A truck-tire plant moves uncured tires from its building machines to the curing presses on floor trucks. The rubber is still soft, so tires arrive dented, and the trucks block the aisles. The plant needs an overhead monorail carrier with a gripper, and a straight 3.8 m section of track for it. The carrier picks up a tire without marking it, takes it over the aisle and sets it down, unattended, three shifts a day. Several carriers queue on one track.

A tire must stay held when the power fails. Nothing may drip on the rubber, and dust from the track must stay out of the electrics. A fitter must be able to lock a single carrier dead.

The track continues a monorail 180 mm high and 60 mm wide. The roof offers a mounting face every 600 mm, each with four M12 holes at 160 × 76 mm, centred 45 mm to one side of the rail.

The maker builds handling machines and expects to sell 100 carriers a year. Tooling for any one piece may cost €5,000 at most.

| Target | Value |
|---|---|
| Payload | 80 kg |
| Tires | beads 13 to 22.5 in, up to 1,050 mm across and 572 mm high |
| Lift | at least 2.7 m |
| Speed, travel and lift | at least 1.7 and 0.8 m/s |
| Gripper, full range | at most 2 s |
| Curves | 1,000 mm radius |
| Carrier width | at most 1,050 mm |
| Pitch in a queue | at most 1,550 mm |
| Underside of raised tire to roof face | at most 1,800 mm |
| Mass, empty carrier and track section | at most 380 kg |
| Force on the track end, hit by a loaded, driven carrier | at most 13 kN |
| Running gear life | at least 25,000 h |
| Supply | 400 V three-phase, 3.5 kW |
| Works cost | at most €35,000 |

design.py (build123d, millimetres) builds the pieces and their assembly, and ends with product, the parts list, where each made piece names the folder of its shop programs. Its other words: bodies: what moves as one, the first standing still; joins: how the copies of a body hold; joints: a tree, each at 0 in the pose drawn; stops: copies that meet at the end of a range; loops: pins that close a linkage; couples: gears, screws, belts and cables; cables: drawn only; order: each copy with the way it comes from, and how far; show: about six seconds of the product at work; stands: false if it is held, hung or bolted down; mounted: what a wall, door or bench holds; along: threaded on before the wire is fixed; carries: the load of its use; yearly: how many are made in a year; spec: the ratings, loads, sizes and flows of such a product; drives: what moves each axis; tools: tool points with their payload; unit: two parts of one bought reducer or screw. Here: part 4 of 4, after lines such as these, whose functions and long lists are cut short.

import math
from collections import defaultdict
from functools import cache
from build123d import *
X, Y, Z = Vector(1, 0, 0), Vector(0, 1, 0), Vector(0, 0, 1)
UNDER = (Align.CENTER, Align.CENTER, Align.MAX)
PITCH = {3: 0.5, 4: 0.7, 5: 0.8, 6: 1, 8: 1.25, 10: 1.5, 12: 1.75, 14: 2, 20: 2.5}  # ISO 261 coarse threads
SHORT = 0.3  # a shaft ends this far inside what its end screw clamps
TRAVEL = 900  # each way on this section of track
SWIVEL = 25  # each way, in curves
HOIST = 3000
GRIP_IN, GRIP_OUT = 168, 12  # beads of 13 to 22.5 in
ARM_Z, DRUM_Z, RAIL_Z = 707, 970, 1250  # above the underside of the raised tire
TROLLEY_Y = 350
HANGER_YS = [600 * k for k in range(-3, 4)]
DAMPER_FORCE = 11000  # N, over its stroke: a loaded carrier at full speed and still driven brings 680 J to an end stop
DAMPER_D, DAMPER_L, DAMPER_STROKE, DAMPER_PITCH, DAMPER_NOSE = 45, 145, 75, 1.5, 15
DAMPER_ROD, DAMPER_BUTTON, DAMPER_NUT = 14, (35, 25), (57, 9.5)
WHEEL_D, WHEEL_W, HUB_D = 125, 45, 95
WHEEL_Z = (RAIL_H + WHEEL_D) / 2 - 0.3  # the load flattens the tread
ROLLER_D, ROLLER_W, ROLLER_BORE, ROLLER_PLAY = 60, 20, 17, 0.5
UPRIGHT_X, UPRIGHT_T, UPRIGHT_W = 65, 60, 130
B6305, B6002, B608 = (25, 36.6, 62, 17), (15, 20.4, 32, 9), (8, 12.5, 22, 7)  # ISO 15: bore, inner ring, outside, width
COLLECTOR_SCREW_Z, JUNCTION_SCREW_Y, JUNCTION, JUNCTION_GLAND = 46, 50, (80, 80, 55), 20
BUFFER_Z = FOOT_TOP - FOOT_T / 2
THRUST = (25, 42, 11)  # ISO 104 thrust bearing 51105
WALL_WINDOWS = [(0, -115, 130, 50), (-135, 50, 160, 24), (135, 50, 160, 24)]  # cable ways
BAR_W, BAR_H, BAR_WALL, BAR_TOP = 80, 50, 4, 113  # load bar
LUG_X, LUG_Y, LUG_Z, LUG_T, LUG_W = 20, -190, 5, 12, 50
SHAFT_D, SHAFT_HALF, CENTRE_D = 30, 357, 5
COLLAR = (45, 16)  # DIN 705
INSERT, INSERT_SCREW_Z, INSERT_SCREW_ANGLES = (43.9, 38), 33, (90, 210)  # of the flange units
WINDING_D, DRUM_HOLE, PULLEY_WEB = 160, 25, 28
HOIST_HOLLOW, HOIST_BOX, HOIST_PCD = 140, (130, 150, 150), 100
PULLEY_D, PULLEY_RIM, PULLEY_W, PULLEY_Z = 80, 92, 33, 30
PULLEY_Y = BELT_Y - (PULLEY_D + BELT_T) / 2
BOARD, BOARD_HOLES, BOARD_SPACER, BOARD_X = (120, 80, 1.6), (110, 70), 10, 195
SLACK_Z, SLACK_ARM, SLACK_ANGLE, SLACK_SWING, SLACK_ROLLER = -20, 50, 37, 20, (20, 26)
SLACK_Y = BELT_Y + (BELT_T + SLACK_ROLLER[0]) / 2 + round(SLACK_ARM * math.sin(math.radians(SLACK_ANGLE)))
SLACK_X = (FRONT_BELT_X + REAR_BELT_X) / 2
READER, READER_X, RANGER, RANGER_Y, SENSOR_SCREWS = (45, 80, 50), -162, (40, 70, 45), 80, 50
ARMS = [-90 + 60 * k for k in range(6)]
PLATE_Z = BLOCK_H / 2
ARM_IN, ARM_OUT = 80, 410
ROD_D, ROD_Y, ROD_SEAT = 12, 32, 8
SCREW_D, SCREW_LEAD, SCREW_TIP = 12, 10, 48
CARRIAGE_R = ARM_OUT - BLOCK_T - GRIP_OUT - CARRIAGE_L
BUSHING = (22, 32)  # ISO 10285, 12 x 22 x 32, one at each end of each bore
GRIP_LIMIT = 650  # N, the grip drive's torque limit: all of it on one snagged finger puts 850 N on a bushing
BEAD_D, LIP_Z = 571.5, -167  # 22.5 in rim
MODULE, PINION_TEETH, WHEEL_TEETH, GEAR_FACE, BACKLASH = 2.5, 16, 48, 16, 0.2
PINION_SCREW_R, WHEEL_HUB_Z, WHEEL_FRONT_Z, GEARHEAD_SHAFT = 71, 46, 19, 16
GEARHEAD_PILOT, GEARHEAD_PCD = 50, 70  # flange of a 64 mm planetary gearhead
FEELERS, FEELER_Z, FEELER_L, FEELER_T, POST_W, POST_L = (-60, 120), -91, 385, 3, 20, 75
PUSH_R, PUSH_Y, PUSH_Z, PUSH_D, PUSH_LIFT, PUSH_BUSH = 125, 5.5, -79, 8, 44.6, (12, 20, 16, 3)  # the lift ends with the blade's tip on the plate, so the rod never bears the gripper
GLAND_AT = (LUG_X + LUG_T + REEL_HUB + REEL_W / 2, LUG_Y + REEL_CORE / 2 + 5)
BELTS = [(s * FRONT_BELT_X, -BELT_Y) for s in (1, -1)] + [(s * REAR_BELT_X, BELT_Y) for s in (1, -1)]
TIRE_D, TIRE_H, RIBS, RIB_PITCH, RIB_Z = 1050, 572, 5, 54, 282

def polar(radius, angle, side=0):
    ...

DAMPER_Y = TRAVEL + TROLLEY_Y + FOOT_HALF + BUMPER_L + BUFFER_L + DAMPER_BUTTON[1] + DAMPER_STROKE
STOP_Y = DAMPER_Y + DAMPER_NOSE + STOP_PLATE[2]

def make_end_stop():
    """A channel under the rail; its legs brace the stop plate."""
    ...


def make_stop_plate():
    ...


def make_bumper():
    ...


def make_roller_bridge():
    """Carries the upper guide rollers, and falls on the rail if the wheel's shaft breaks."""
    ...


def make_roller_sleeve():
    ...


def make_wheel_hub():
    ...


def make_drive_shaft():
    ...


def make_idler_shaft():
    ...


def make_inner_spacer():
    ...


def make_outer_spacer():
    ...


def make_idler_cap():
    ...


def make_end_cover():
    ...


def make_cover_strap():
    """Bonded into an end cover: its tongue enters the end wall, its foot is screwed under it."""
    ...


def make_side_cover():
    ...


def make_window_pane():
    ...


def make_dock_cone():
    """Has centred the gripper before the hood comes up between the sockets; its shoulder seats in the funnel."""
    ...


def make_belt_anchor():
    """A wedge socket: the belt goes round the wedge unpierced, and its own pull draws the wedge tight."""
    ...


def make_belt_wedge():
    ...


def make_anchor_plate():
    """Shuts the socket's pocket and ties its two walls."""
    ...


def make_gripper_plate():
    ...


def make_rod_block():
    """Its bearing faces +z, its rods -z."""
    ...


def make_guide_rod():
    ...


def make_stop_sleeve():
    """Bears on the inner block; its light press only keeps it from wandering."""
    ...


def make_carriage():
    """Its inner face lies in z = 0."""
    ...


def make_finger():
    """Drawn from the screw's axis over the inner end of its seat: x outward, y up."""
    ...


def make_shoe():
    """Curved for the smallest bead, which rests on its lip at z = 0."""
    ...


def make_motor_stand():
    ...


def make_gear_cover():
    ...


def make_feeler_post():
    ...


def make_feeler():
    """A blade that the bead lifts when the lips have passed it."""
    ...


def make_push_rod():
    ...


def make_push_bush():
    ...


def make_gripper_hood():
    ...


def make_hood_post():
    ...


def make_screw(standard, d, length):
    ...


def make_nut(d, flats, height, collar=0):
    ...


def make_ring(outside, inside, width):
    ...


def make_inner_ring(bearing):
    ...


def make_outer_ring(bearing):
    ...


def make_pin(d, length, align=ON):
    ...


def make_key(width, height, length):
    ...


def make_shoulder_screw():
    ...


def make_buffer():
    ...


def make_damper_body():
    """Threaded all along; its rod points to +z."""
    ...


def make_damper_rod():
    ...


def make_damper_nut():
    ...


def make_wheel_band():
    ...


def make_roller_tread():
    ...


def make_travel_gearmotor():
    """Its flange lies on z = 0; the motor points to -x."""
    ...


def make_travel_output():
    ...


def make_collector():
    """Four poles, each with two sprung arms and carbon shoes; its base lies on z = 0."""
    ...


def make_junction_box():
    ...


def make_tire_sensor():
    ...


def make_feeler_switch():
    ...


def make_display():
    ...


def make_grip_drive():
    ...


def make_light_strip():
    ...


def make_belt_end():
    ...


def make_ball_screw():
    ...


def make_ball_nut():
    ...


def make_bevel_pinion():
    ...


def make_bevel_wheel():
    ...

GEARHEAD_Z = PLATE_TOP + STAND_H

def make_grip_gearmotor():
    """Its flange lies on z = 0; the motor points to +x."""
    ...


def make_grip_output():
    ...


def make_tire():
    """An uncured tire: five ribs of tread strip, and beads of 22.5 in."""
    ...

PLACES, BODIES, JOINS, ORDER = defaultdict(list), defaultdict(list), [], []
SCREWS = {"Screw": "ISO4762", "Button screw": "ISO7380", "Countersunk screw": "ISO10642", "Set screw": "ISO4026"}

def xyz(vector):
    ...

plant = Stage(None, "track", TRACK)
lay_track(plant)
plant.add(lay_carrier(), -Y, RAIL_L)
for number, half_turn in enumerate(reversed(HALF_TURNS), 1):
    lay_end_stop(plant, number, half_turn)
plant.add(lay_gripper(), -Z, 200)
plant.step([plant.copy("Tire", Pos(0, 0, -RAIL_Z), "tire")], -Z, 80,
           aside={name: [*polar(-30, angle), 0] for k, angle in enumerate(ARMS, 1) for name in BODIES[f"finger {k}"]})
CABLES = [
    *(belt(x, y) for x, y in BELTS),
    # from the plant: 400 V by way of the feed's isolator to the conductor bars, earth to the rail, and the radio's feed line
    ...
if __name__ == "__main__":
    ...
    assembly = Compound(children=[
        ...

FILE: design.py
        *[place * make_screw("ISO4762", 10, 60) for place in PLACES["Screw M10x60"]],  # Screw M10x60
        *[place * make_inner_ring(B6305) for place in PLACES["Inner ring 6305"]],  # Inner ring 6305
        *[place * make_outer_ring(B6305) for place in PLACES["Outer ring 6305"]],  # Outer ring 6305
        *[place * make_outer_spacer() for place in PLACES["Outer spacer"]],  # Outer spacer
        *[place * make_inner_spacer() for place in PLACES["Inner spacer"]],  # Inner spacer
        *[place * make_drive_shaft() for place in PLACES["Drive shaft"]],  # Drive shaft
        *[place * make_travel_gearmotor() for place in PLACES["Travel gearmotor"]],  # Travel gearmotor
        *[place * make_travel_output() for place in PLACES["Travel output"]],  # Travel output
        *[place * make_screw("ISO4762", 8, 160) for place in PLACES["Screw M8x160"]],  # Screw M8x160
        *[place * make_key(8, 7, 36) for place in PLACES["Key 8x7x36"]],  # Key 8x7x36
        *[place * make_wheel_hub() for place in PLACES["Wheel hub"]],  # Wheel hub
        *[place * make_wheel_band() for place in PLACES["Wheel band"]],  # Wheel band
        *[place * make_collector() for place in PLACES["Collector"]],  # Collector
        *[place * make_screw("ISO4762", 6, 70) for place in PLACES["Screw M6x70"]],  # Screw M6x70
        *[place * make_screw("ISO4762", 6, 20) for place in PLACES["Screw M6x20"]],  # Screw M6x20
        *[place * make_junction_box() for place in PLACES["Junction box"]],  # Junction box
        *[place * make_roller_bridge() for place in PLACES["Roller bridge"]],  # Roller bridge
        *[place * make_roller_sleeve() for place in PLACES["Roller sleeve"]],  # Roller sleeve
        *[place * make_ring(26, ROLLER_BORE, ROLLER_W) for place in PLACES["Roller hub"]],  # Roller hub
        *[place * make_roller_tread() for place in PLACES["Roller tread"]],  # Roller tread
        *[place * make_ring(20, 10.5, 2) for place in PLACES["Washer M10"]],  # Washer M10
        *[place * make_screw("ISO4762", 10, 65) for place in PLACES["Screw M10x65"]],  # Screw M10x65
        *[place * make_pin(10, 40, UNDER) for place in PLACES["Bumper stud"]],  # Bumper stud
        *[place * make_bumper() for place in PLACES["Bumper"]],  # Bumper
        *[place * make_buffer() for place in PLACES["Buffer"]],  # Buffer
        *[place * make_ring(THRUST[1], THRUST[0] + 1, THRUST[2] - 4) for place in PLACES["Thrust ring"]],  # Thrust ring
        *[place * make_ring(THRUST[1], THRUST[0], 4) for place in PLACES["Thrust washer"]],  # Thrust washer
        *[place * make_ring(37, 21, 3) for place in PLACES["Washer M20"]],  # Washer M20
        *[place * make_nut(20, 30, 18, 6) for place in PLACES["Lock nut M20"]],  # Lock nut M20
        *[place * make_idler_shaft() for place in PLACES["Idler shaft"]],  # Idler shaft

        *[place * make_idler_cap() for place in PLACES["Idler cap"]],  # Idler cap
        *[place * make_display() for place in PLACES["Display"]],  # Display
        *[place * make_side_cover() for place in PLACES["Side cover"]],  # Side cover
        *[place * make_window_pane() for place in PLACES["Window pane"]],  # Window pane
        *[place * make_light_strip() for place in PLACES["Light strip"]],  # Light strip
        *[place * make_ring(10, 5.3, 1) for place in PLACES["Washer M5"]],  # Washer M5
        *[place * make_screw("ISO7380", 5, 20) for place in PLACES["Button screw M5x20"]],  # Button screw M5x20
        *[place * make_end_cover() for place in PLACES["End cover"]],  # End cover
        *[place * make_cover_strap() for place in PLACES["Cover strap"]],  # Cover strap
        *[place * make_end_stop() for place in PLACES["End stop"]],  # End stop
        *[place * make_stop_plate() for place in PLACES["Stop plate"]],  # Stop plate
        *[place * make_screw("ISO4762", 8, 16) for place in PLACES["Screw M8x16"]],  # Screw M8x16
        *[place * make_damper_body() for place in PLACES["Damper body"]],  # Damper body
        *[place * make_damper_rod() for place in PLACES["Damper rod"]],  # Damper rod
        *[place * make_damper_nut() for place in PLACES["Damper nut"]],  # Damper nut
        *[place * make_gripper_plate() for place in PLACES["Gripper plate"]],  # Gripper plate
        *[place * make_hood_post() for place in PLACES["Hood post"]],  # Hood post
        *[place * make_dock_cone() for place in PLACES["Dock cone"]],  # Dock cone
        *[place * make_screw("ISO4762", 8, 35) for place in PLACES["Screw M8x35"]],  # Screw M8x35
        *[place * make_belt_anchor() for place in PLACES["Belt anchor"]],  # Belt anchor
        *[place * make_belt_end() for place in PLACES["Belt end"]],  # Belt end
        *[place * make_belt_wedge() for place in PLACES["Belt wedge"]],  # Belt wedge
        *[place * make_anchor_plate() for place in PLACES["Anchor plate"]],  # Anchor plate
        *[place * make_pin(12, 90, UNDER) for place in PLACES["Adjuster stud"]],  # Adjuster stud
        *[place * make_nut(12, 18, 6) for place in PLACES["Thin nut M12"]],  # Thin nut M12
        *[place * make_nut(12, 18, 10.8, 3.6) for place in PLACES["Lock nut M12"]],  # Lock nut M12
        *[place * make_carriage() for place in PLACES["Carriage"]],  # Carriage
        *[place * make_ring(BUSHING[0], ROD_D + 0.04, BUSHING[1]) for place in PLACES["Ball bushing"]],  # Ball bushing
        *[place * make_ball_screw() for place in PLACES["Ball screw"]],  # Ball screw
        *[place * make_ball_nut() for place in PLACES["Ball nut"]],  # Ball nut
        *[place * make_screw("ISO4762", 4, 20) for place in PLACES["Screw M4x20"]],  # Screw M4x20
        *[place * make_pin(5, 14) for place in PLACES["Dowel 5x14"]],  # Dowel 5x14
        *[place * make_finger() for place in PLACES["Finger"]],  # Finger
        *[place * make_shoe() for place in PLACES["Shoe"]],  # Shoe
        *[place * make_screw("ISO4762", 6, 30) for place in PLACES["Screw M6x30"]],  # Screw M6x30
        *[place * make_guide_rod() for place in PLACES["Guide rod"]],  # Guide rod
        *[place * make_stop_sleeve() for place in PLACES["Stop sleeve"]],  # Stop sleeve
        *[place * make_rod_block() for place in PLACES["Rod block"]],  # Rod block
        *[place * make_screw("ISO7380", 6, 20) for place in PLACES["Button screw M6x20"]],  # Button screw M6x20
        *[place * make_inner_ring(B608) for place in PLACES["Inner ring 608"]],  # Inner ring 608
        *[place * make_outer_ring(B608) for place in PLACES["Outer ring 608"]],  # Outer ring 608
        *[place * make_bevel_pinion() for place in PLACES["Bevel pinion"]],  # Bevel pinion
        *[place * make_screw("ISO4026", 5, 8) for place in PLACES["Set screw M5x8"]],  # Set screw M5x8
        *[place * make_screw("ISO4762", 6, 16) for place in PLACES["Screw M6x16"]],  # Screw M6x16
        *[place * make_grip_gearmotor() for place in PLACES["Grip gearmotor"]],  # Grip gearmotor
        *[place * make_grip_output() for place in PLACES["Grip output"]],  # Grip output
        *[place * make_motor_stand() for place in PLACES["Motor stand"]],  # Motor stand
        *[place * make_screw("ISO4762", 5, 16) for place in PLACES["Screw M5x16"]],  # Screw M5x16
        *[place * make_key(5, 5, 20) for place in PLACES["Key 5x5x20"]],  # Key 5x5x20
        *[place * make_bevel_wheel() for place in PLACES["Bevel wheel"]],  # Bevel wheel
        *[place * make_gear_cover() for place in PLACES["Gear cover"]],  # Gear cover
        *[place * make_feeler_post() for place in PLACES["Feeler post"]],  # Feeler post
        *[place * make_screw("ISO7380", 6, 12) for place in PLACES["Button screw M6x12"]],  # Button screw M6x12
        *[place * make_push_bush() for place in PLACES["Push bush"]],  # Push bush
        *[place * make_push_rod() for place in PLACES["Push rod"]],  # Push rod
        *[place * make_pin(4, 24) for place in PLACES["Dowel 4x24"]],  # Dowel 4x24
        *[place * make_feeler() for place in PLACES["Feeler"]],  # Feeler
        *[place * make_shoulder_screw() for place in PLACES["Shoulder screw"]],  # Shoulder screw
        *[place * make_feeler_switch() for place in PLACES["Feeler switch"]],  # Feeler switch
        *[place * make_tire_sensor() for place in PLACES["Tire sensor"]],  # Tire sensor
        *[place * make_grip_drive() for place in PLACES["Grip drive"]],  # Grip drive
        *[place * make_gripper_hood() for place in PLACES["Gripper hood"]],  # Gripper hood
        *[place * make_tire() for place in PLACES["Tire"]],  # Tire
    ])

ORANGE, BLACK, ZINC = "#e0641c paint", "black paint", "zinc steel"
S235, ALU, C45, SHEET_ALU, FREE = "mild steel S235", "aluminium 6061-T6", "steel C45", "aluminium 5052-H32", "free-cutting steel 11SMnPb30"
MADE = {
    "Rail": ("aluminium 6063-T6", "aluminium"), "Hanger web": (S235, "light grey paint"), "Hanger foot": (S235, "light grey paint"), "Hanger cap": (S235, "light grey paint"), "End stop": (S235, ZINC),
    "Trolley foot": (ALU, "#2e2224 paint"), "Trolley upright": (ALU, "#2e2224 paint"), "Roller bridge": (ALU, "#2e2224 paint"), "Idler cap": (ALU, "#2e2224 paint"), "Roller sleeve": (FREE, "blackened steel"),
    "Wheel hub": (C45, "blackened steel"), "Drive shaft": (C45, "blackened steel"), "Idler shaft": (C45, "blackened steel"), "Inner spacer": (FREE, "blackened steel"), "Outer spacer": (FREE, "blackened steel"),
    "Wheel washer": (S235, ZINC), "Swivel pin": ("alloy steel 42CrMo4", "blackened steel"), "Swivel boss": (S235, ORANGE), "Swivel bush": ("phosphor bronze", "bronze"),
    "Side plate": (S235, ORANGE), "End wall": (S235, ORANGE), "Top rail": (S235, ORANGE), "Load bar": (S235, ORANGE), "Frame lug": (S235, ORANGE), "Bearing pad": (S235, ORANGE),
    "Deck": (SHEET_ALU, ORANGE), "Antenna bracket": (SHEET_ALU, BLACK), "End cover": ("ABS V0", ORANGE), "Cover strap": (SHEET_ALU, "aluminium"), "Side cover": ("ABS V0", ORANGE), "Window pane": ("acrylic", "#3a0c14 plastic"),
    "Drum shaft": (C45, "blackened steel"), "Short spacer": (S235, ZINC), "Long spacer": (S235, ZINC), "Small washer": (S235, ZINC), "Drum": (ALU, "aluminium"), "Drum clamp": (S235, ZINC),
    "Torque arm": (S235, ZINC), "Pulley": (ALU, "aluminium"), "Pulley spacer": (FREE, "blackened steel"), "Front axle": (C45, "blackened steel"), "Rear axle": (C45, "blackened steel"), "Dock socket": (S235, "blackened steel"), "Dock cone": ("acetal (POM)", "black plastic"),
    "Belt anchor": (S235, ZINC), "Anchor plate": (S235, ZINC), "Gripper plate": (ALU, BLACK), "Rod block": (ALU, "#38343c paint"), "Guide rod": ("hardened shaft steel", "steel"), "Stop sleeve": ("acetal (POM)", "black plastic"), "Carriage": (ALU, BLACK), "Finger": (ALU, BLACK),
    "Shoe": ("stainless steel 304", "stainless steel"), "Motor stand": (ALU, "aluminium"), "Gear cover": (SHEET_ALU, BLACK), "Feeler post": (ALU, BLACK), "Feeler": ("stainless spring steel 301", "stainless steel"),
    "Push rod": ("stainless steel 303", "stainless steel"), "Push bush": ("phosphor bronze", "bronze"), "Gripper hood": ("steel DC01", "#3c3c3c paint"), "Hood post": (ALU, "aluminium"), "Interface board": ("FR4", "green"),
    "Stop plate": (S235, ZINC), "Bumper": (ALU, "#2e2224 paint"), "Bearing housing": (S235, "blackened steel"), "Sensor arm": (SHEET_ALU, BLACK), "Belt keeper": (FREE, "blackened steel"), "Belt wedge": (ALU, "aluminium"),
}


def thread(d, start, end, male=False, pitch=None):
    return {"male": male, "d": d, "pitch": pitch or PITCH[d], "from": xyz(Vector(start)), "to": xyz(Vector(end))}


def bought(name, finish, grams, *threads, **more):
    return {"bought": name, "finish": finish, "grams": grams, **({"threads": list(threads)} if threads else {}), **more}


TRAVEL_UNIT = "helical-bevel gearbox 10:1 with hollow shaft 25, motor 400 V 0.75 kW 3000 rpm, encoder and 24 V brake of 2 Nm; 45 Nm peak at the output"
HOIST_UNIT = "bevel gearbox 25:1 with hollow shaft 30, servomotor 400 V 2 kW 3000 rpm, multiturn encoder and 24 V brake with hand release; 350 Nm peak at the output"
GRIP_UNIT = "right-angle planetary gearbox 12:1, servomotor 48 V 200 W 3000 rpm, absolute encoder and 24 V brake; 16 Nm peak at the output"
ROLLER_UNIT, SCREW_UNIT = "polyurethane guide roller 60 x 20 on a sealed ball bearing", "ball screw 12 x 10 with flanged nut and machined ends"
FLANGE_UNIT, THRUST_UNIT, BELT_UNIT = "flange bearing unit UCFL206", "thrust ball bearing 51105", "steel-cord polyurethane flat belt 25 x 2"
REEL_UNIT = "spring cable reel for 4 m, with eight slip rings, 48 V 16 A"
DAMPER_UNIT = "hydraulic shock absorber M45 x 1.5, stroke 75, 1,000 J, with return spring"
SLACK_UNIT = "position switch EN 50047 with sprung roller lever, 24 V, positive break"
SENSOR_THREADS = [thread(4, (0, s * SENSOR_SCREWS / 2, 0), (0, s * SENSOR_SCREWS / 2, 10)) for s in (-1, 1)]
BOUGHT = {
    **{name: {"bought": f"{SCREWS[kind]} M{size}"} for name in PLACES for kind, _, size in [name.rpartition(" M")] if kind in SCREWS},
    **{f"{ring} ring {size}": {"bought": f"BEARING {size}"} for ring in ("Inner", "Outer") for size in ("608", "6002")},
    **{f"{ring} ring 6305": bought("deep groove ball bearing 6305-2RS, 25 x 62 x 17", "steel", grams) for ring, grams in (("Inner", 70), ("Outer", 160))},
    **{f"Dowel {size}": {"bought": f"ISO2338 {size}"} for size in ("4x24", "5x14", "8x24")},
    **{f"Washer M{d}": {"bought": f"ISO7089 M{d}"} for d in (5, 10, 12, 14, 20)},
    **{f"Key {size}": bought(f"parallel key DIN 6885 A {size}", "steel", grams) for size, grams in (("5x5x20", 4), ("8x7x36", 15), ("8x7x70", 30))},
    "Lock nut M20": {"bought": "ISO7040 M20"}, "Lock nut M12": {"bought": "ISO7040 M12"}, "Thin nut M12": {"bought": "ISO4035 M12"},
    "Adjuster stud": {"bought": "ROD M12x90"}, "Bumper stud": {"bought": "ROD M10x40"}, "Clinch nut M5": {"bought": "CLINCH M5"}, "Gland": {"bought": "GLAND M16"}, "Gland nut": {"bought": "ISO4035 M16x1.5"},
    "Shoulder screw": bought("shoulder screw 8 x 4 with thread M6", "steel", 9, thread(6, (0, 0, 0), (0, 0, -9.5), True)),
    "Board spacer": bought("hexagon spacer M3 x 10, male and female", "brass", 2, thread(3, (0, 0, 0), (0, 0, -6), True), thread(3, (0, 0, BOARD_SPACER), (0, 0, BOARD_SPACER - 7))),
    "Conductor bar": bought("insulated conductor bar with end caps, 400 V 100 A", "grey plastic", 1280), "Bar clip": bought("four-pole clip for conductor bars", "light grey plastic", 25),
    "Power feed": bought("power feed clip with terminals and gland for four conductor bars, 400 V 100 A", "grey plastic", 150),
    "Feed isolator": bought("lockable isolator switch 400 V 40 A, IP65, in a housing with glands", "red plastic", 500),
    "Earth stud": bought("earth stud M5 with ring terminal and toothed washer", "brass", 6, thread(5, (0, 0, 0), (0, 0, -6), True)), "Cable bush": bought("cable grommet for a 7 mm hole", "black rubber", 1, material="rubber"),
    **{f"Edge grommet {length}": bought(f"edge grommet for a window of {length} x {height}", "black rubber", 6, material="rubber") for _, _, length, height in WALL_WINDOWS},
    "Cable duct": bought("wiring duct 25 x 25 with retaining fingers", "grey plastic", 90),
    "Code rail": bought("position code strip 70 x 2", "aluminium", 1260), "Radiating cable": bought("radiating coaxial antenna line, 16 mm", "light grey plastic", 890),
    "Coax standoff": bought("standoff clip for radiating line", "black plastic", 45, thread(6, (0, 0, 0), (0, 0, -12), True)),
    "Buffer": bought("rubber buffer 50 x 40 with stud M10, 90 J, 13 kN", "black rubber", 150, thread(10, (0, 0, 0), (0, 0, -20), True)),
    "Damper body": bought(DAMPER_UNIT, "blackened steel", 1250, thread(DAMPER_D, (0, 0, 0), (0, 0, -DAMPER_L), True, DAMPER_PITCH)), "Damper rod": bought(DAMPER_UNIT, "steel", 340),
    "Damper nut": bought("slotted lock nut M45 x 1.5", "blackened steel", 70, thread(DAMPER_D, (0, 0, 0), (0, 0, DAMPER_NUT[1]), False, DAMPER_PITCH)),
    "Wheel band": bought("polyurethane tread 125 x 45, bore 95", "#8a5a2a rubber", 650, material="rubber"),
    "Roller hub": bought(ROLLER_UNIT, "steel", 45), "Roller tread": bought(ROLLER_UNIT, "#3a2820 plastic", 130),
    "Thrust ring": bought(THRUST_UNIT, "steel", 36), "Thrust washer": bought(THRUST_UNIT, "steel", 22),
    "Travel gearmotor": bought(TRAVEL_UNIT, "#77777c paint", 21000),
    "Travel output": bought(TRAVEL_UNIT, "steel", 1400),
    "Collector": bought("double current collector, four poles, 400 V 30 A", "#4a3c3c plastic", 450, *(thread(6, (0, s * COLLECTOR_SCREW_Z, 0), (0, s * COLLECTOR_SCREW_Z, 8)) for s in (-1, 1))),
    "Junction box": bought("junction box with terminals and glands, 400 V 16 A", "#55504e plastic", 400),
    "Hoist gearmotor": bought(HOIST_UNIT, BLACK, 22000, *(thread(8, (*polar(HOIST_PCD / 2, a), HOIST_BOX[0] / 2), (*polar(HOIST_PCD / 2, a), HOIST_BOX[0] / 2 - 18)) for a in range(45, 360, 90))),
    "Hoist output": bought(HOIST_UNIT, "steel", 1200), "Torque mount": bought("rubber-metal bush 30 x 12 x 35, bonded between inner and outer steel sleeves", "steel", 70),
    "Flange unit": bought(FLANGE_UNIT, "dark green paint", 700),
    "Bearing insert": bought(FLANGE_UNIT, "steel", 230, *(thread(6, *((*polar(d / 2, a), INSERT_SCREW_Z) for d in (INSERT[0], SHAFT_D))) for a in INSERT_SCREW_ANGLES)),
    "Shaft collar": bought("shaft collar DIN 705, 30 mm", "steel", 110, thread(8, *((d / 2, 0, COLLAR[1] / 2) for d in (COLLAR[0], SHAFT_D)))),
    "Lifting belt": bought(BELT_UNIT, "black rubber", 480), "Belt end": bought(BELT_UNIT, "black rubber", 18),
    "Reel axle": bought(REEL_UNIT, "grey plastic", 1500), "Reel drum": bought(REEL_UNIT, "yellow paint", 3500),
    "Travel inverter": bought("frequency inverter 400 V 1.1 kW, IP65 with plugs, with brake chopper, brake output and safe torque off, its braking limited to 360 N at the wheel", "dark grey plastic", 1800),
    "Hoist drive": bought("servo drive 400 V 2 kW 16 A peak, IP65 with plugs, with brake chopper, safe torque off and two-channel safe brake control", "dark grey plastic", 2700),
    "Isolator": bought("lockable isolator switch 400 V 25 A, IP65, for flush mounting", "red plastic", 350),
    "Braking resistor": bought("braking resistor 47 ohm 300 W, IP65, with thermal switch", "aluminium", 700), "Travel resistor": bought("braking resistor 250 ohm 150 W, IP65, with thermal switch", "aluminium", 400),
    "Supply 24 V": bought("power supply 400 V to 24 V 240 W, IP65 with plugs", "aluminium", 1300), "Supply 48 V": bought("power supply 400 V to 48 V 480 W, IP65 with plugs", "aluminium", 1600),
    "Top hat rail": bought("top-hat rail EN 60715 35 x 7.5", ZINC, 120), "Controller": bought("fail-safe carrier controller 24 V 10 W with safe radio link, CAN and rail clip", "dark grey plastic", 450),
    "Safety relay": bought("safety relay 24 V, two channels, four contacts of 6 A, with rail clip", "yellow plastic", 200), "Contactor": bought("contactor 400 V 12 A, coil 24 V, with rail clip", "light grey plastic", 300),
    "Mains filter": bought("mains filter 400 V 10 A with rail clip", "aluminium", 500), "Breaker": bought("circuit breaker, three poles, 400 V 10 A, with rail clip", "white plastic", 350),
    "Stop button": bought("emergency stop button 22 mm, 24 V, with its clip", "red plastic", 70),
    "Dock sensor": bought("inductive proximity sensor 24 V, 8 mm on all metals", "dark grey plastic", 70),
    "Slack switch": bought(SLACK_UNIT, "dark grey plastic", 90), "Slack lever": bought(SLACK_UNIT, "steel", 35),
    "Barrel sensor": bought("optical proximity sensor M12, 24 V", "steel", 25, thread(12, (0, 0, 0), (0, 0, -12), True, 1)),
    "Tire sensor": bought("optical tire sensor M18, 24 V", "#e0641c plastic", 60, thread(18, (0, 0, 0), (0, 0, -30), True, 1)),
    "Feeler switch": bought("inductive block sensor 24 V", "blue plastic", 30), "Display": bought("status display with infrared receiver, 24 V 2 W", "black plastic", 180),
    "Light strip": bought("LED strip light, green, 24 V 5 W", "#9fe0a8 plastic", 200), "Antenna": bought("near-field radio antenna", "#8c8a86 plastic", 150, *SENSOR_THREADS),
    "Code reader": bought("position code reader 24 V 3 W", "#1c2228 plastic", 200, *SENSOR_THREADS), "Distance sensor": bought("laser distance sensor 24 V 2 W", "#1c2228 plastic", 180, *SENSOR_THREADS),
    "Grip gearmotor": bought(GRIP_UNIT, BLACK, 3200, *(thread(5, (*polar(GEARHEAD_PCD / 2, a), 0), (*polar(GEARHEAD_PCD / 2, a), 12)) for a in range(45, 360, 90))),
    "Grip output": bought(GRIP_UNIT, "steel", 170, thread(6, (0, 0, WHEEL_FRONT_Z + 0.5), (0, 0, WHEEL_FRONT_Z + 16.5))), "Grip drive": bought(f"servo drive 48 V 10 A, 20 A peak, with its torque limit set to {GRIP_LIMIT} N at the fingers", "dark grey plastic", 300),
    "Bevel wheel": bought("straight bevel gear, module 2.5, 48 teeth, hardened steel", "steel", 1060),
    "Bevel pinion": bought("straight bevel gear, module 2.5, 16 teeth, hardened steel", "steel", 170, thread(5, (12.5, 0, PINION_SCREW_R), (4, 0, PINION_SCREW_R))),
    "Ball screw": bought(SCREW_UNIT, "steel", 290, thread(5, (0, 0, ARM_OUT - SHORT), (0, 0, ARM_OUT - 12))), "Ball nut": bought(SCREW_UNIT, "steel", 130),
    "Ball bushing": bought("sealed self-aligning linear ball bushing 12 x 22 x 32, 1,160 N dynamic, 980 N static", "steel", 25),
    "Tire": bought("uncured truck tire, 22.5 in", "#26262c rubber", 60000, material="rubber", prop=True),
}


def joint(name, kind, on, moves, place, axis, **more):
    return {"name": name, "type": kind, "on": on, "moves": moves, "at": xyz(Vector(place)), "axis": xyz(Vector(axis)), **more}


def outward(angle):
    return Vector(*polar(1, angle))


FINGER_JOINTS = ["grip", *(f"finger {k}" for k in range(2, len(ARMS) + 1))]
PIN_RAISED = Vector(PUSH_R, PUSH_Z - FEELER_Z + PUSH_LIFT)
FEELER_LIFT = math.degrees(math.atan2(PIN_RAISED.Y, PIN_RAISED.X) - math.asin((PUSH_Z - FEELER_Z) / PIN_RAISED.length))
SCREW_TURN = 360 / SCREW_LEAD
GEAR_RATIO = WHEEL_TEETH / PINION_TEETH
SHOW_TURN = 360

product = {
    "name": "Overhead monorail carrier for green tires",
    "yearly": 100,
    "pieces": {**{name: {"folder": name.lower().replace(" ", "_"), "material": material, "finish": finish} for name, (material, finish) in MADE.items()}, **BOUGHT},
    "bodies": dict(BODIES),
    "joins": JOINS,
    "joints": [
        joint("travel", "slide", "track", "drive trolley", (0, -TROLLEY_Y, RAIL_Z), Y, range=[-TRAVEL, TRAVEL]),
        joint("front swivel", "hinge", "drive trolley", "carrier", (0, -TROLLEY_Y, DRUM_Z + BAR_TOP), Z, range=[-SWIVEL, SWIVEL]),
        joint("rear swivel", "hinge", "carrier", "idler trolley", (0, TROLLEY_Y, DRUM_Z + BAR_TOP), Z, range=[-SWIVEL, SWIVEL]),  # this trolley runs on the rail too, and only a curve turns the swivels
        *(joint(f"{kind} wheel", "hinge", f"{kind} trolley", f"{kind} wheel", (UPRIGHT_X + UPRIGHT_T / 2, y, RAIL_Z + WHEEL_Z), X) for kind, y in (("drive", -TROLLEY_Y), ("idler", TROLLEY_Y))),
        *(joint(f"guide roller {k}", "hinge", "drive trolley" if place.position.Y < 0 else "idler trolley", f"guide roller {k}", place.position, Z) for k, place in enumerate(PLACES["Roller tread"], 1)),
        joint("drums", "hinge", "carrier", "drums", (0, 0, DRUM_Z), X, range=[0, round(HOIST / math.radians(WINDING_D / 2), 1)]),
        *(joint(f"pulley {k}", "hinge", "carrier", f"pulley {k}", (x, math.copysign(PULLEY_Y, y), DRUM_Z + PULLEY_Z), X) for k, (x, y) in enumerate(BELTS, 1)),
        *(joint(f"slack lever {k}", "hinge", "carrier", f"slack lever {k}", (math.copysign(SLACK_X, x), math.copysign(SLACK_Y, y), DRUM_Z + SLACK_Z), X * -math.copysign(1, y), range=[0, SLACK_SWING], holds_by="load")
          for k, (x, y) in enumerate(BELTS, 1)),
        *(joint(f"damper {k}", "slide", "track", f"damper {k}", (0, s * DAMPER_Y, RAIL_Z + BUFFER_Z), Y * s, range=[0, DAMPER_STROKE]) for k, s in enumerate((-1, 1), 1)),
        joint("reel", "hinge", "carrier", "reel", (GLAND_AT[0], LUG_Y, DRUM_Z + LUG_Z), X),
        joint("hoist", "cord", "carrier", "gripper", (0, 0, DRUM_Z + PULLEY_Z), -Z, range=[0, HOIST]),
        joint("bevel wheel", "hinge", "gripper", "bevel wheel", (0, 0, ARM_Z + GEARHEAD_Z), Z),
        *(joint(f"screw {k}", "hinge", "gripper", f"screw {k}", (*polar(ARM_IN, a), ARM_Z), outward(a)) for k, a in enumerate(ARMS, 1)),
        *(joint(name, "slide", "gripper", f"finger {k}", (*polar(CARRIAGE_R, a), ARM_Z), outward(a), range=[-GRIP_IN, GRIP_OUT]) for k, (name, a) in enumerate(zip(FINGER_JOINTS, ARMS), 1)),
        *(joint(f"feeler {k}", "hinge", "gripper", f"feeler {k}", (*polar(0, a, POST_W / 2 + 2), ARM_Z + FEELER_Z), outward(a - 90), range=[0, round(FEELER_LIFT, 2)], holds_by="load") for k, a in enumerate(FEELERS, 1)),
        *(joint(f"push rod {k}", "slide", "gripper", f"push rod {k}", (*polar(PUSH_R, a, PUSH_Y), ARM_Z + PLATE_Z), Z, range=[0, PUSH_LIFT]) for k, a in enumerate(FEELERS, 1)),
        joint("tire", "slide", "gripper", "tire", (0, 0, TIRE_H), -Z, range=[0, HOIST], loose=True, after={"grip": -GRIP_IN}),
    ],
    "loops": [{"between": [f"feeler {k}", f"push rod {k}"], "type": "slot", "at": xyz(Vector(*polar(PUSH_R, a, POST_W / 2 + 2), ARM_Z + PUSH_Z)), "axis": xyz(outward(a - 90)), "along": xyz(outward(a))} for k, a in enumerate(FEELERS, 1)],
    "couples": [
        *({"follows": f"{kind} wheel", "drive": "travel", "ratio": math.degrees(2 / WHEEL_D), "between": [f"Wheel band-{k}", "Rail-1"], "friction": True} for k, kind in enumerate(("drive", "idler"), 1)),
        {"follows": "hoist", "drive": "drums", "ratio": math.radians(WINDING_D / 2), "drum": "Drum-2"},  # the coils shrink from 172 to 148 as they pay out; this is their mean
        {"follows": "screw 1", "drive": "grip", "ratio": -SCREW_TURN, "between": ["Ball screw-1", "Ball nut-1"], "unit": True},
        {"follows": "bevel wheel", "drive": "screw 1", "ratio": -1 / GEAR_RATIO, "between": ["Bevel wheel-1", "Bevel pinion-1"]},
        *({"follows": f"screw {k}", "drive": "bevel wheel", "ratio": -GEAR_RATIO, "between": [f"Bevel pinion-{k}", "Bevel wheel-1"]} for k in range(2, len(ARMS) + 1)),
        *({"follows": f"finger {k}", "drive": f"screw {k}", "ratio": -1 / SCREW_TURN, "between": [f"Ball nut-{k}", f"Ball screw-{k}"], "unit": True} for k in range(2, len(ARMS) + 1)),
    ],
    "stops": [
        {"joint": "travel", "at": -TRAVEL, "between": ["Buffer-1", "Damper rod-1"]}, {"joint": "travel", "at": TRAVEL, "between": ["Buffer-2", "Damper rod-2"]},
        {"joint": "hoist", "at": 0, "between": ["Dock cone-1", "Dock socket-1"]},
        {"joint": "grip", "at": -GRIP_IN, "between": ["Ball bushing-1", "Stop sleeve-1"]}, {"joint": "grip", "at": GRIP_OUT, "between": ["Carriage-1", "Rod block-1"]},
        *({"joint": f"feeler {k}", "at": round(FEELER_LIFT, 2), "between": [f"Feeler-{k}", "Gripper plate-1"]} for k in range(1, len(FEELERS) + 1)),
    ],
    "drives": [
        # 2.4 N m x 10 x 0.94 on a wheel of 125
        {"joint": "travel", "by": ["Travel gearmotor-1", "Travel output-1"], "rated": 360, "peak": 720, "speed": 1960, "brake": True},
        # 6.4 N m x 25 x 0.94; 1 m/s at the belts
        {"joint": "drums", "by": ["Hoist gearmotor-1", "Hoist output-1"], "rated": 150, "peak": 350, "speed": 720, "brake": True},
        # 0.64 N m x 12 / 3 on a lead of 10, less losses; all six fingers together
        {"joint": "grip", "by": ["Grip gearmotor-1", "Grip output-1"], "rated": 1250, "peak": 2500, "speed": 125, "brake": True},
    ],
    "tools": [{"on": "Gripper plate-1", "at": [0, 0, ARM_Z + LIP_Z], "payload_kg": 80}],
    # The plant's 400 V reaches the conductor bars through the feed isolator.
    # 400 V 3~, 10 A, in cables of 4 x 1.5 mm2: conductor bars, collector, junction box, isolator, breaker, filter, two contactors in series; then
    #   travel inverter (3 A, 6 A peak): the travel motor by a hybrid cable with encoder and brake (0.8 A, on the inverter's brake output), and the travel resistor (2.4 kW peak);
    #   hoist drive (5 A, 16 A peak): the hoist motor by an encoder cable and a power and brake cable, and the braking resistor; and the 48 V supply.
    #   The hoist drive switches both leads of its brake (1 A), reads them back, and closes it whenever it trips or is disabled.
    #   Earth reaches a stud on the rail from the power feed, a stud on the trolley from the junction box, and studs on the frame and the deck from the isolator.
    # 48 V, 10 A: supply, slip rings, reel cable, grip drive (5 A, 15 A peak), grip motor by a power and brake cable and an encoder cable.
    # 24 V, 10 A, taken ahead of the contactors: controller, safety relay and the logic of both 400 V drives. Through the relay's contacts: the contactors' coils,
    #   both channels of safe torque off and the brake supply of both 400 V drives, and both interface boards (3 A fuse each).
    #   Housing board: out 2 and 3 light strips (0.2 A each); in 1 to 4 slack-belt switches, any of which stops the lowering.
    #   Gripper board, fed by the reel cable at the grip drive's terminals: out 1 grip brake (0.3 A); in 1 to 4 feeler switches, finger home sensor and tire sensor.
    #   Controller: code reader, antenna, two distance sensors, two dock sensors, displays, and CAN to the three drives.
    # The safety relay's loop runs through the stop button, the thermal switches of both resistors and the controller's safe output, which opens on a stop button or gate
    #   at any station, on loss of radio, on a drive's fault and on overspeed. Then both contactors drop, torque is off and all brakes close.
    "cables": CABLES,
    "order": ORDER,
    "show": [
        {"move": {"travel": -600}, "seconds": 0.8},
        {"move": {"drums": SHOW_TURN}, "seconds": 1},
        {"move": {"grip": -GRIP_IN}, "seconds": 0.7},
        {"move": {"drums": 0, "tire": round(math.radians(SHOW_TURN) * WINDING_D / 2, 1)}, "seconds": 0.8},
        {"move": {"drums": SHOW_TURN, "tire": 0}, "seconds": 0.8},
        {"move": {"grip": 0}, "seconds": 0.7},
        {"move": {"drums": 0}, "seconds": 1},
        {"move": {"travel": 600}, "seconds": 1.2},
    ],
    "carries": [{"on": [f"Shoe-{k}" for k in range(1, len(ARMS) + 1)], "newtons": 800}],
    "stands": False,
    "mounted": [f"Hanger cap-{k}" for k in range(1, len(HANGER_YS) + 1)],
    "spec": {"grams": 357000, "volts": 400, "watts": 3500,
             "loads": [{"on": "Stop plate-2", "newtons": DAMPER_FORCE, "way": [0, 1, 0], "at": [0, STOP_Y, RAIL_Z + BUFFER_Z]}]},
}
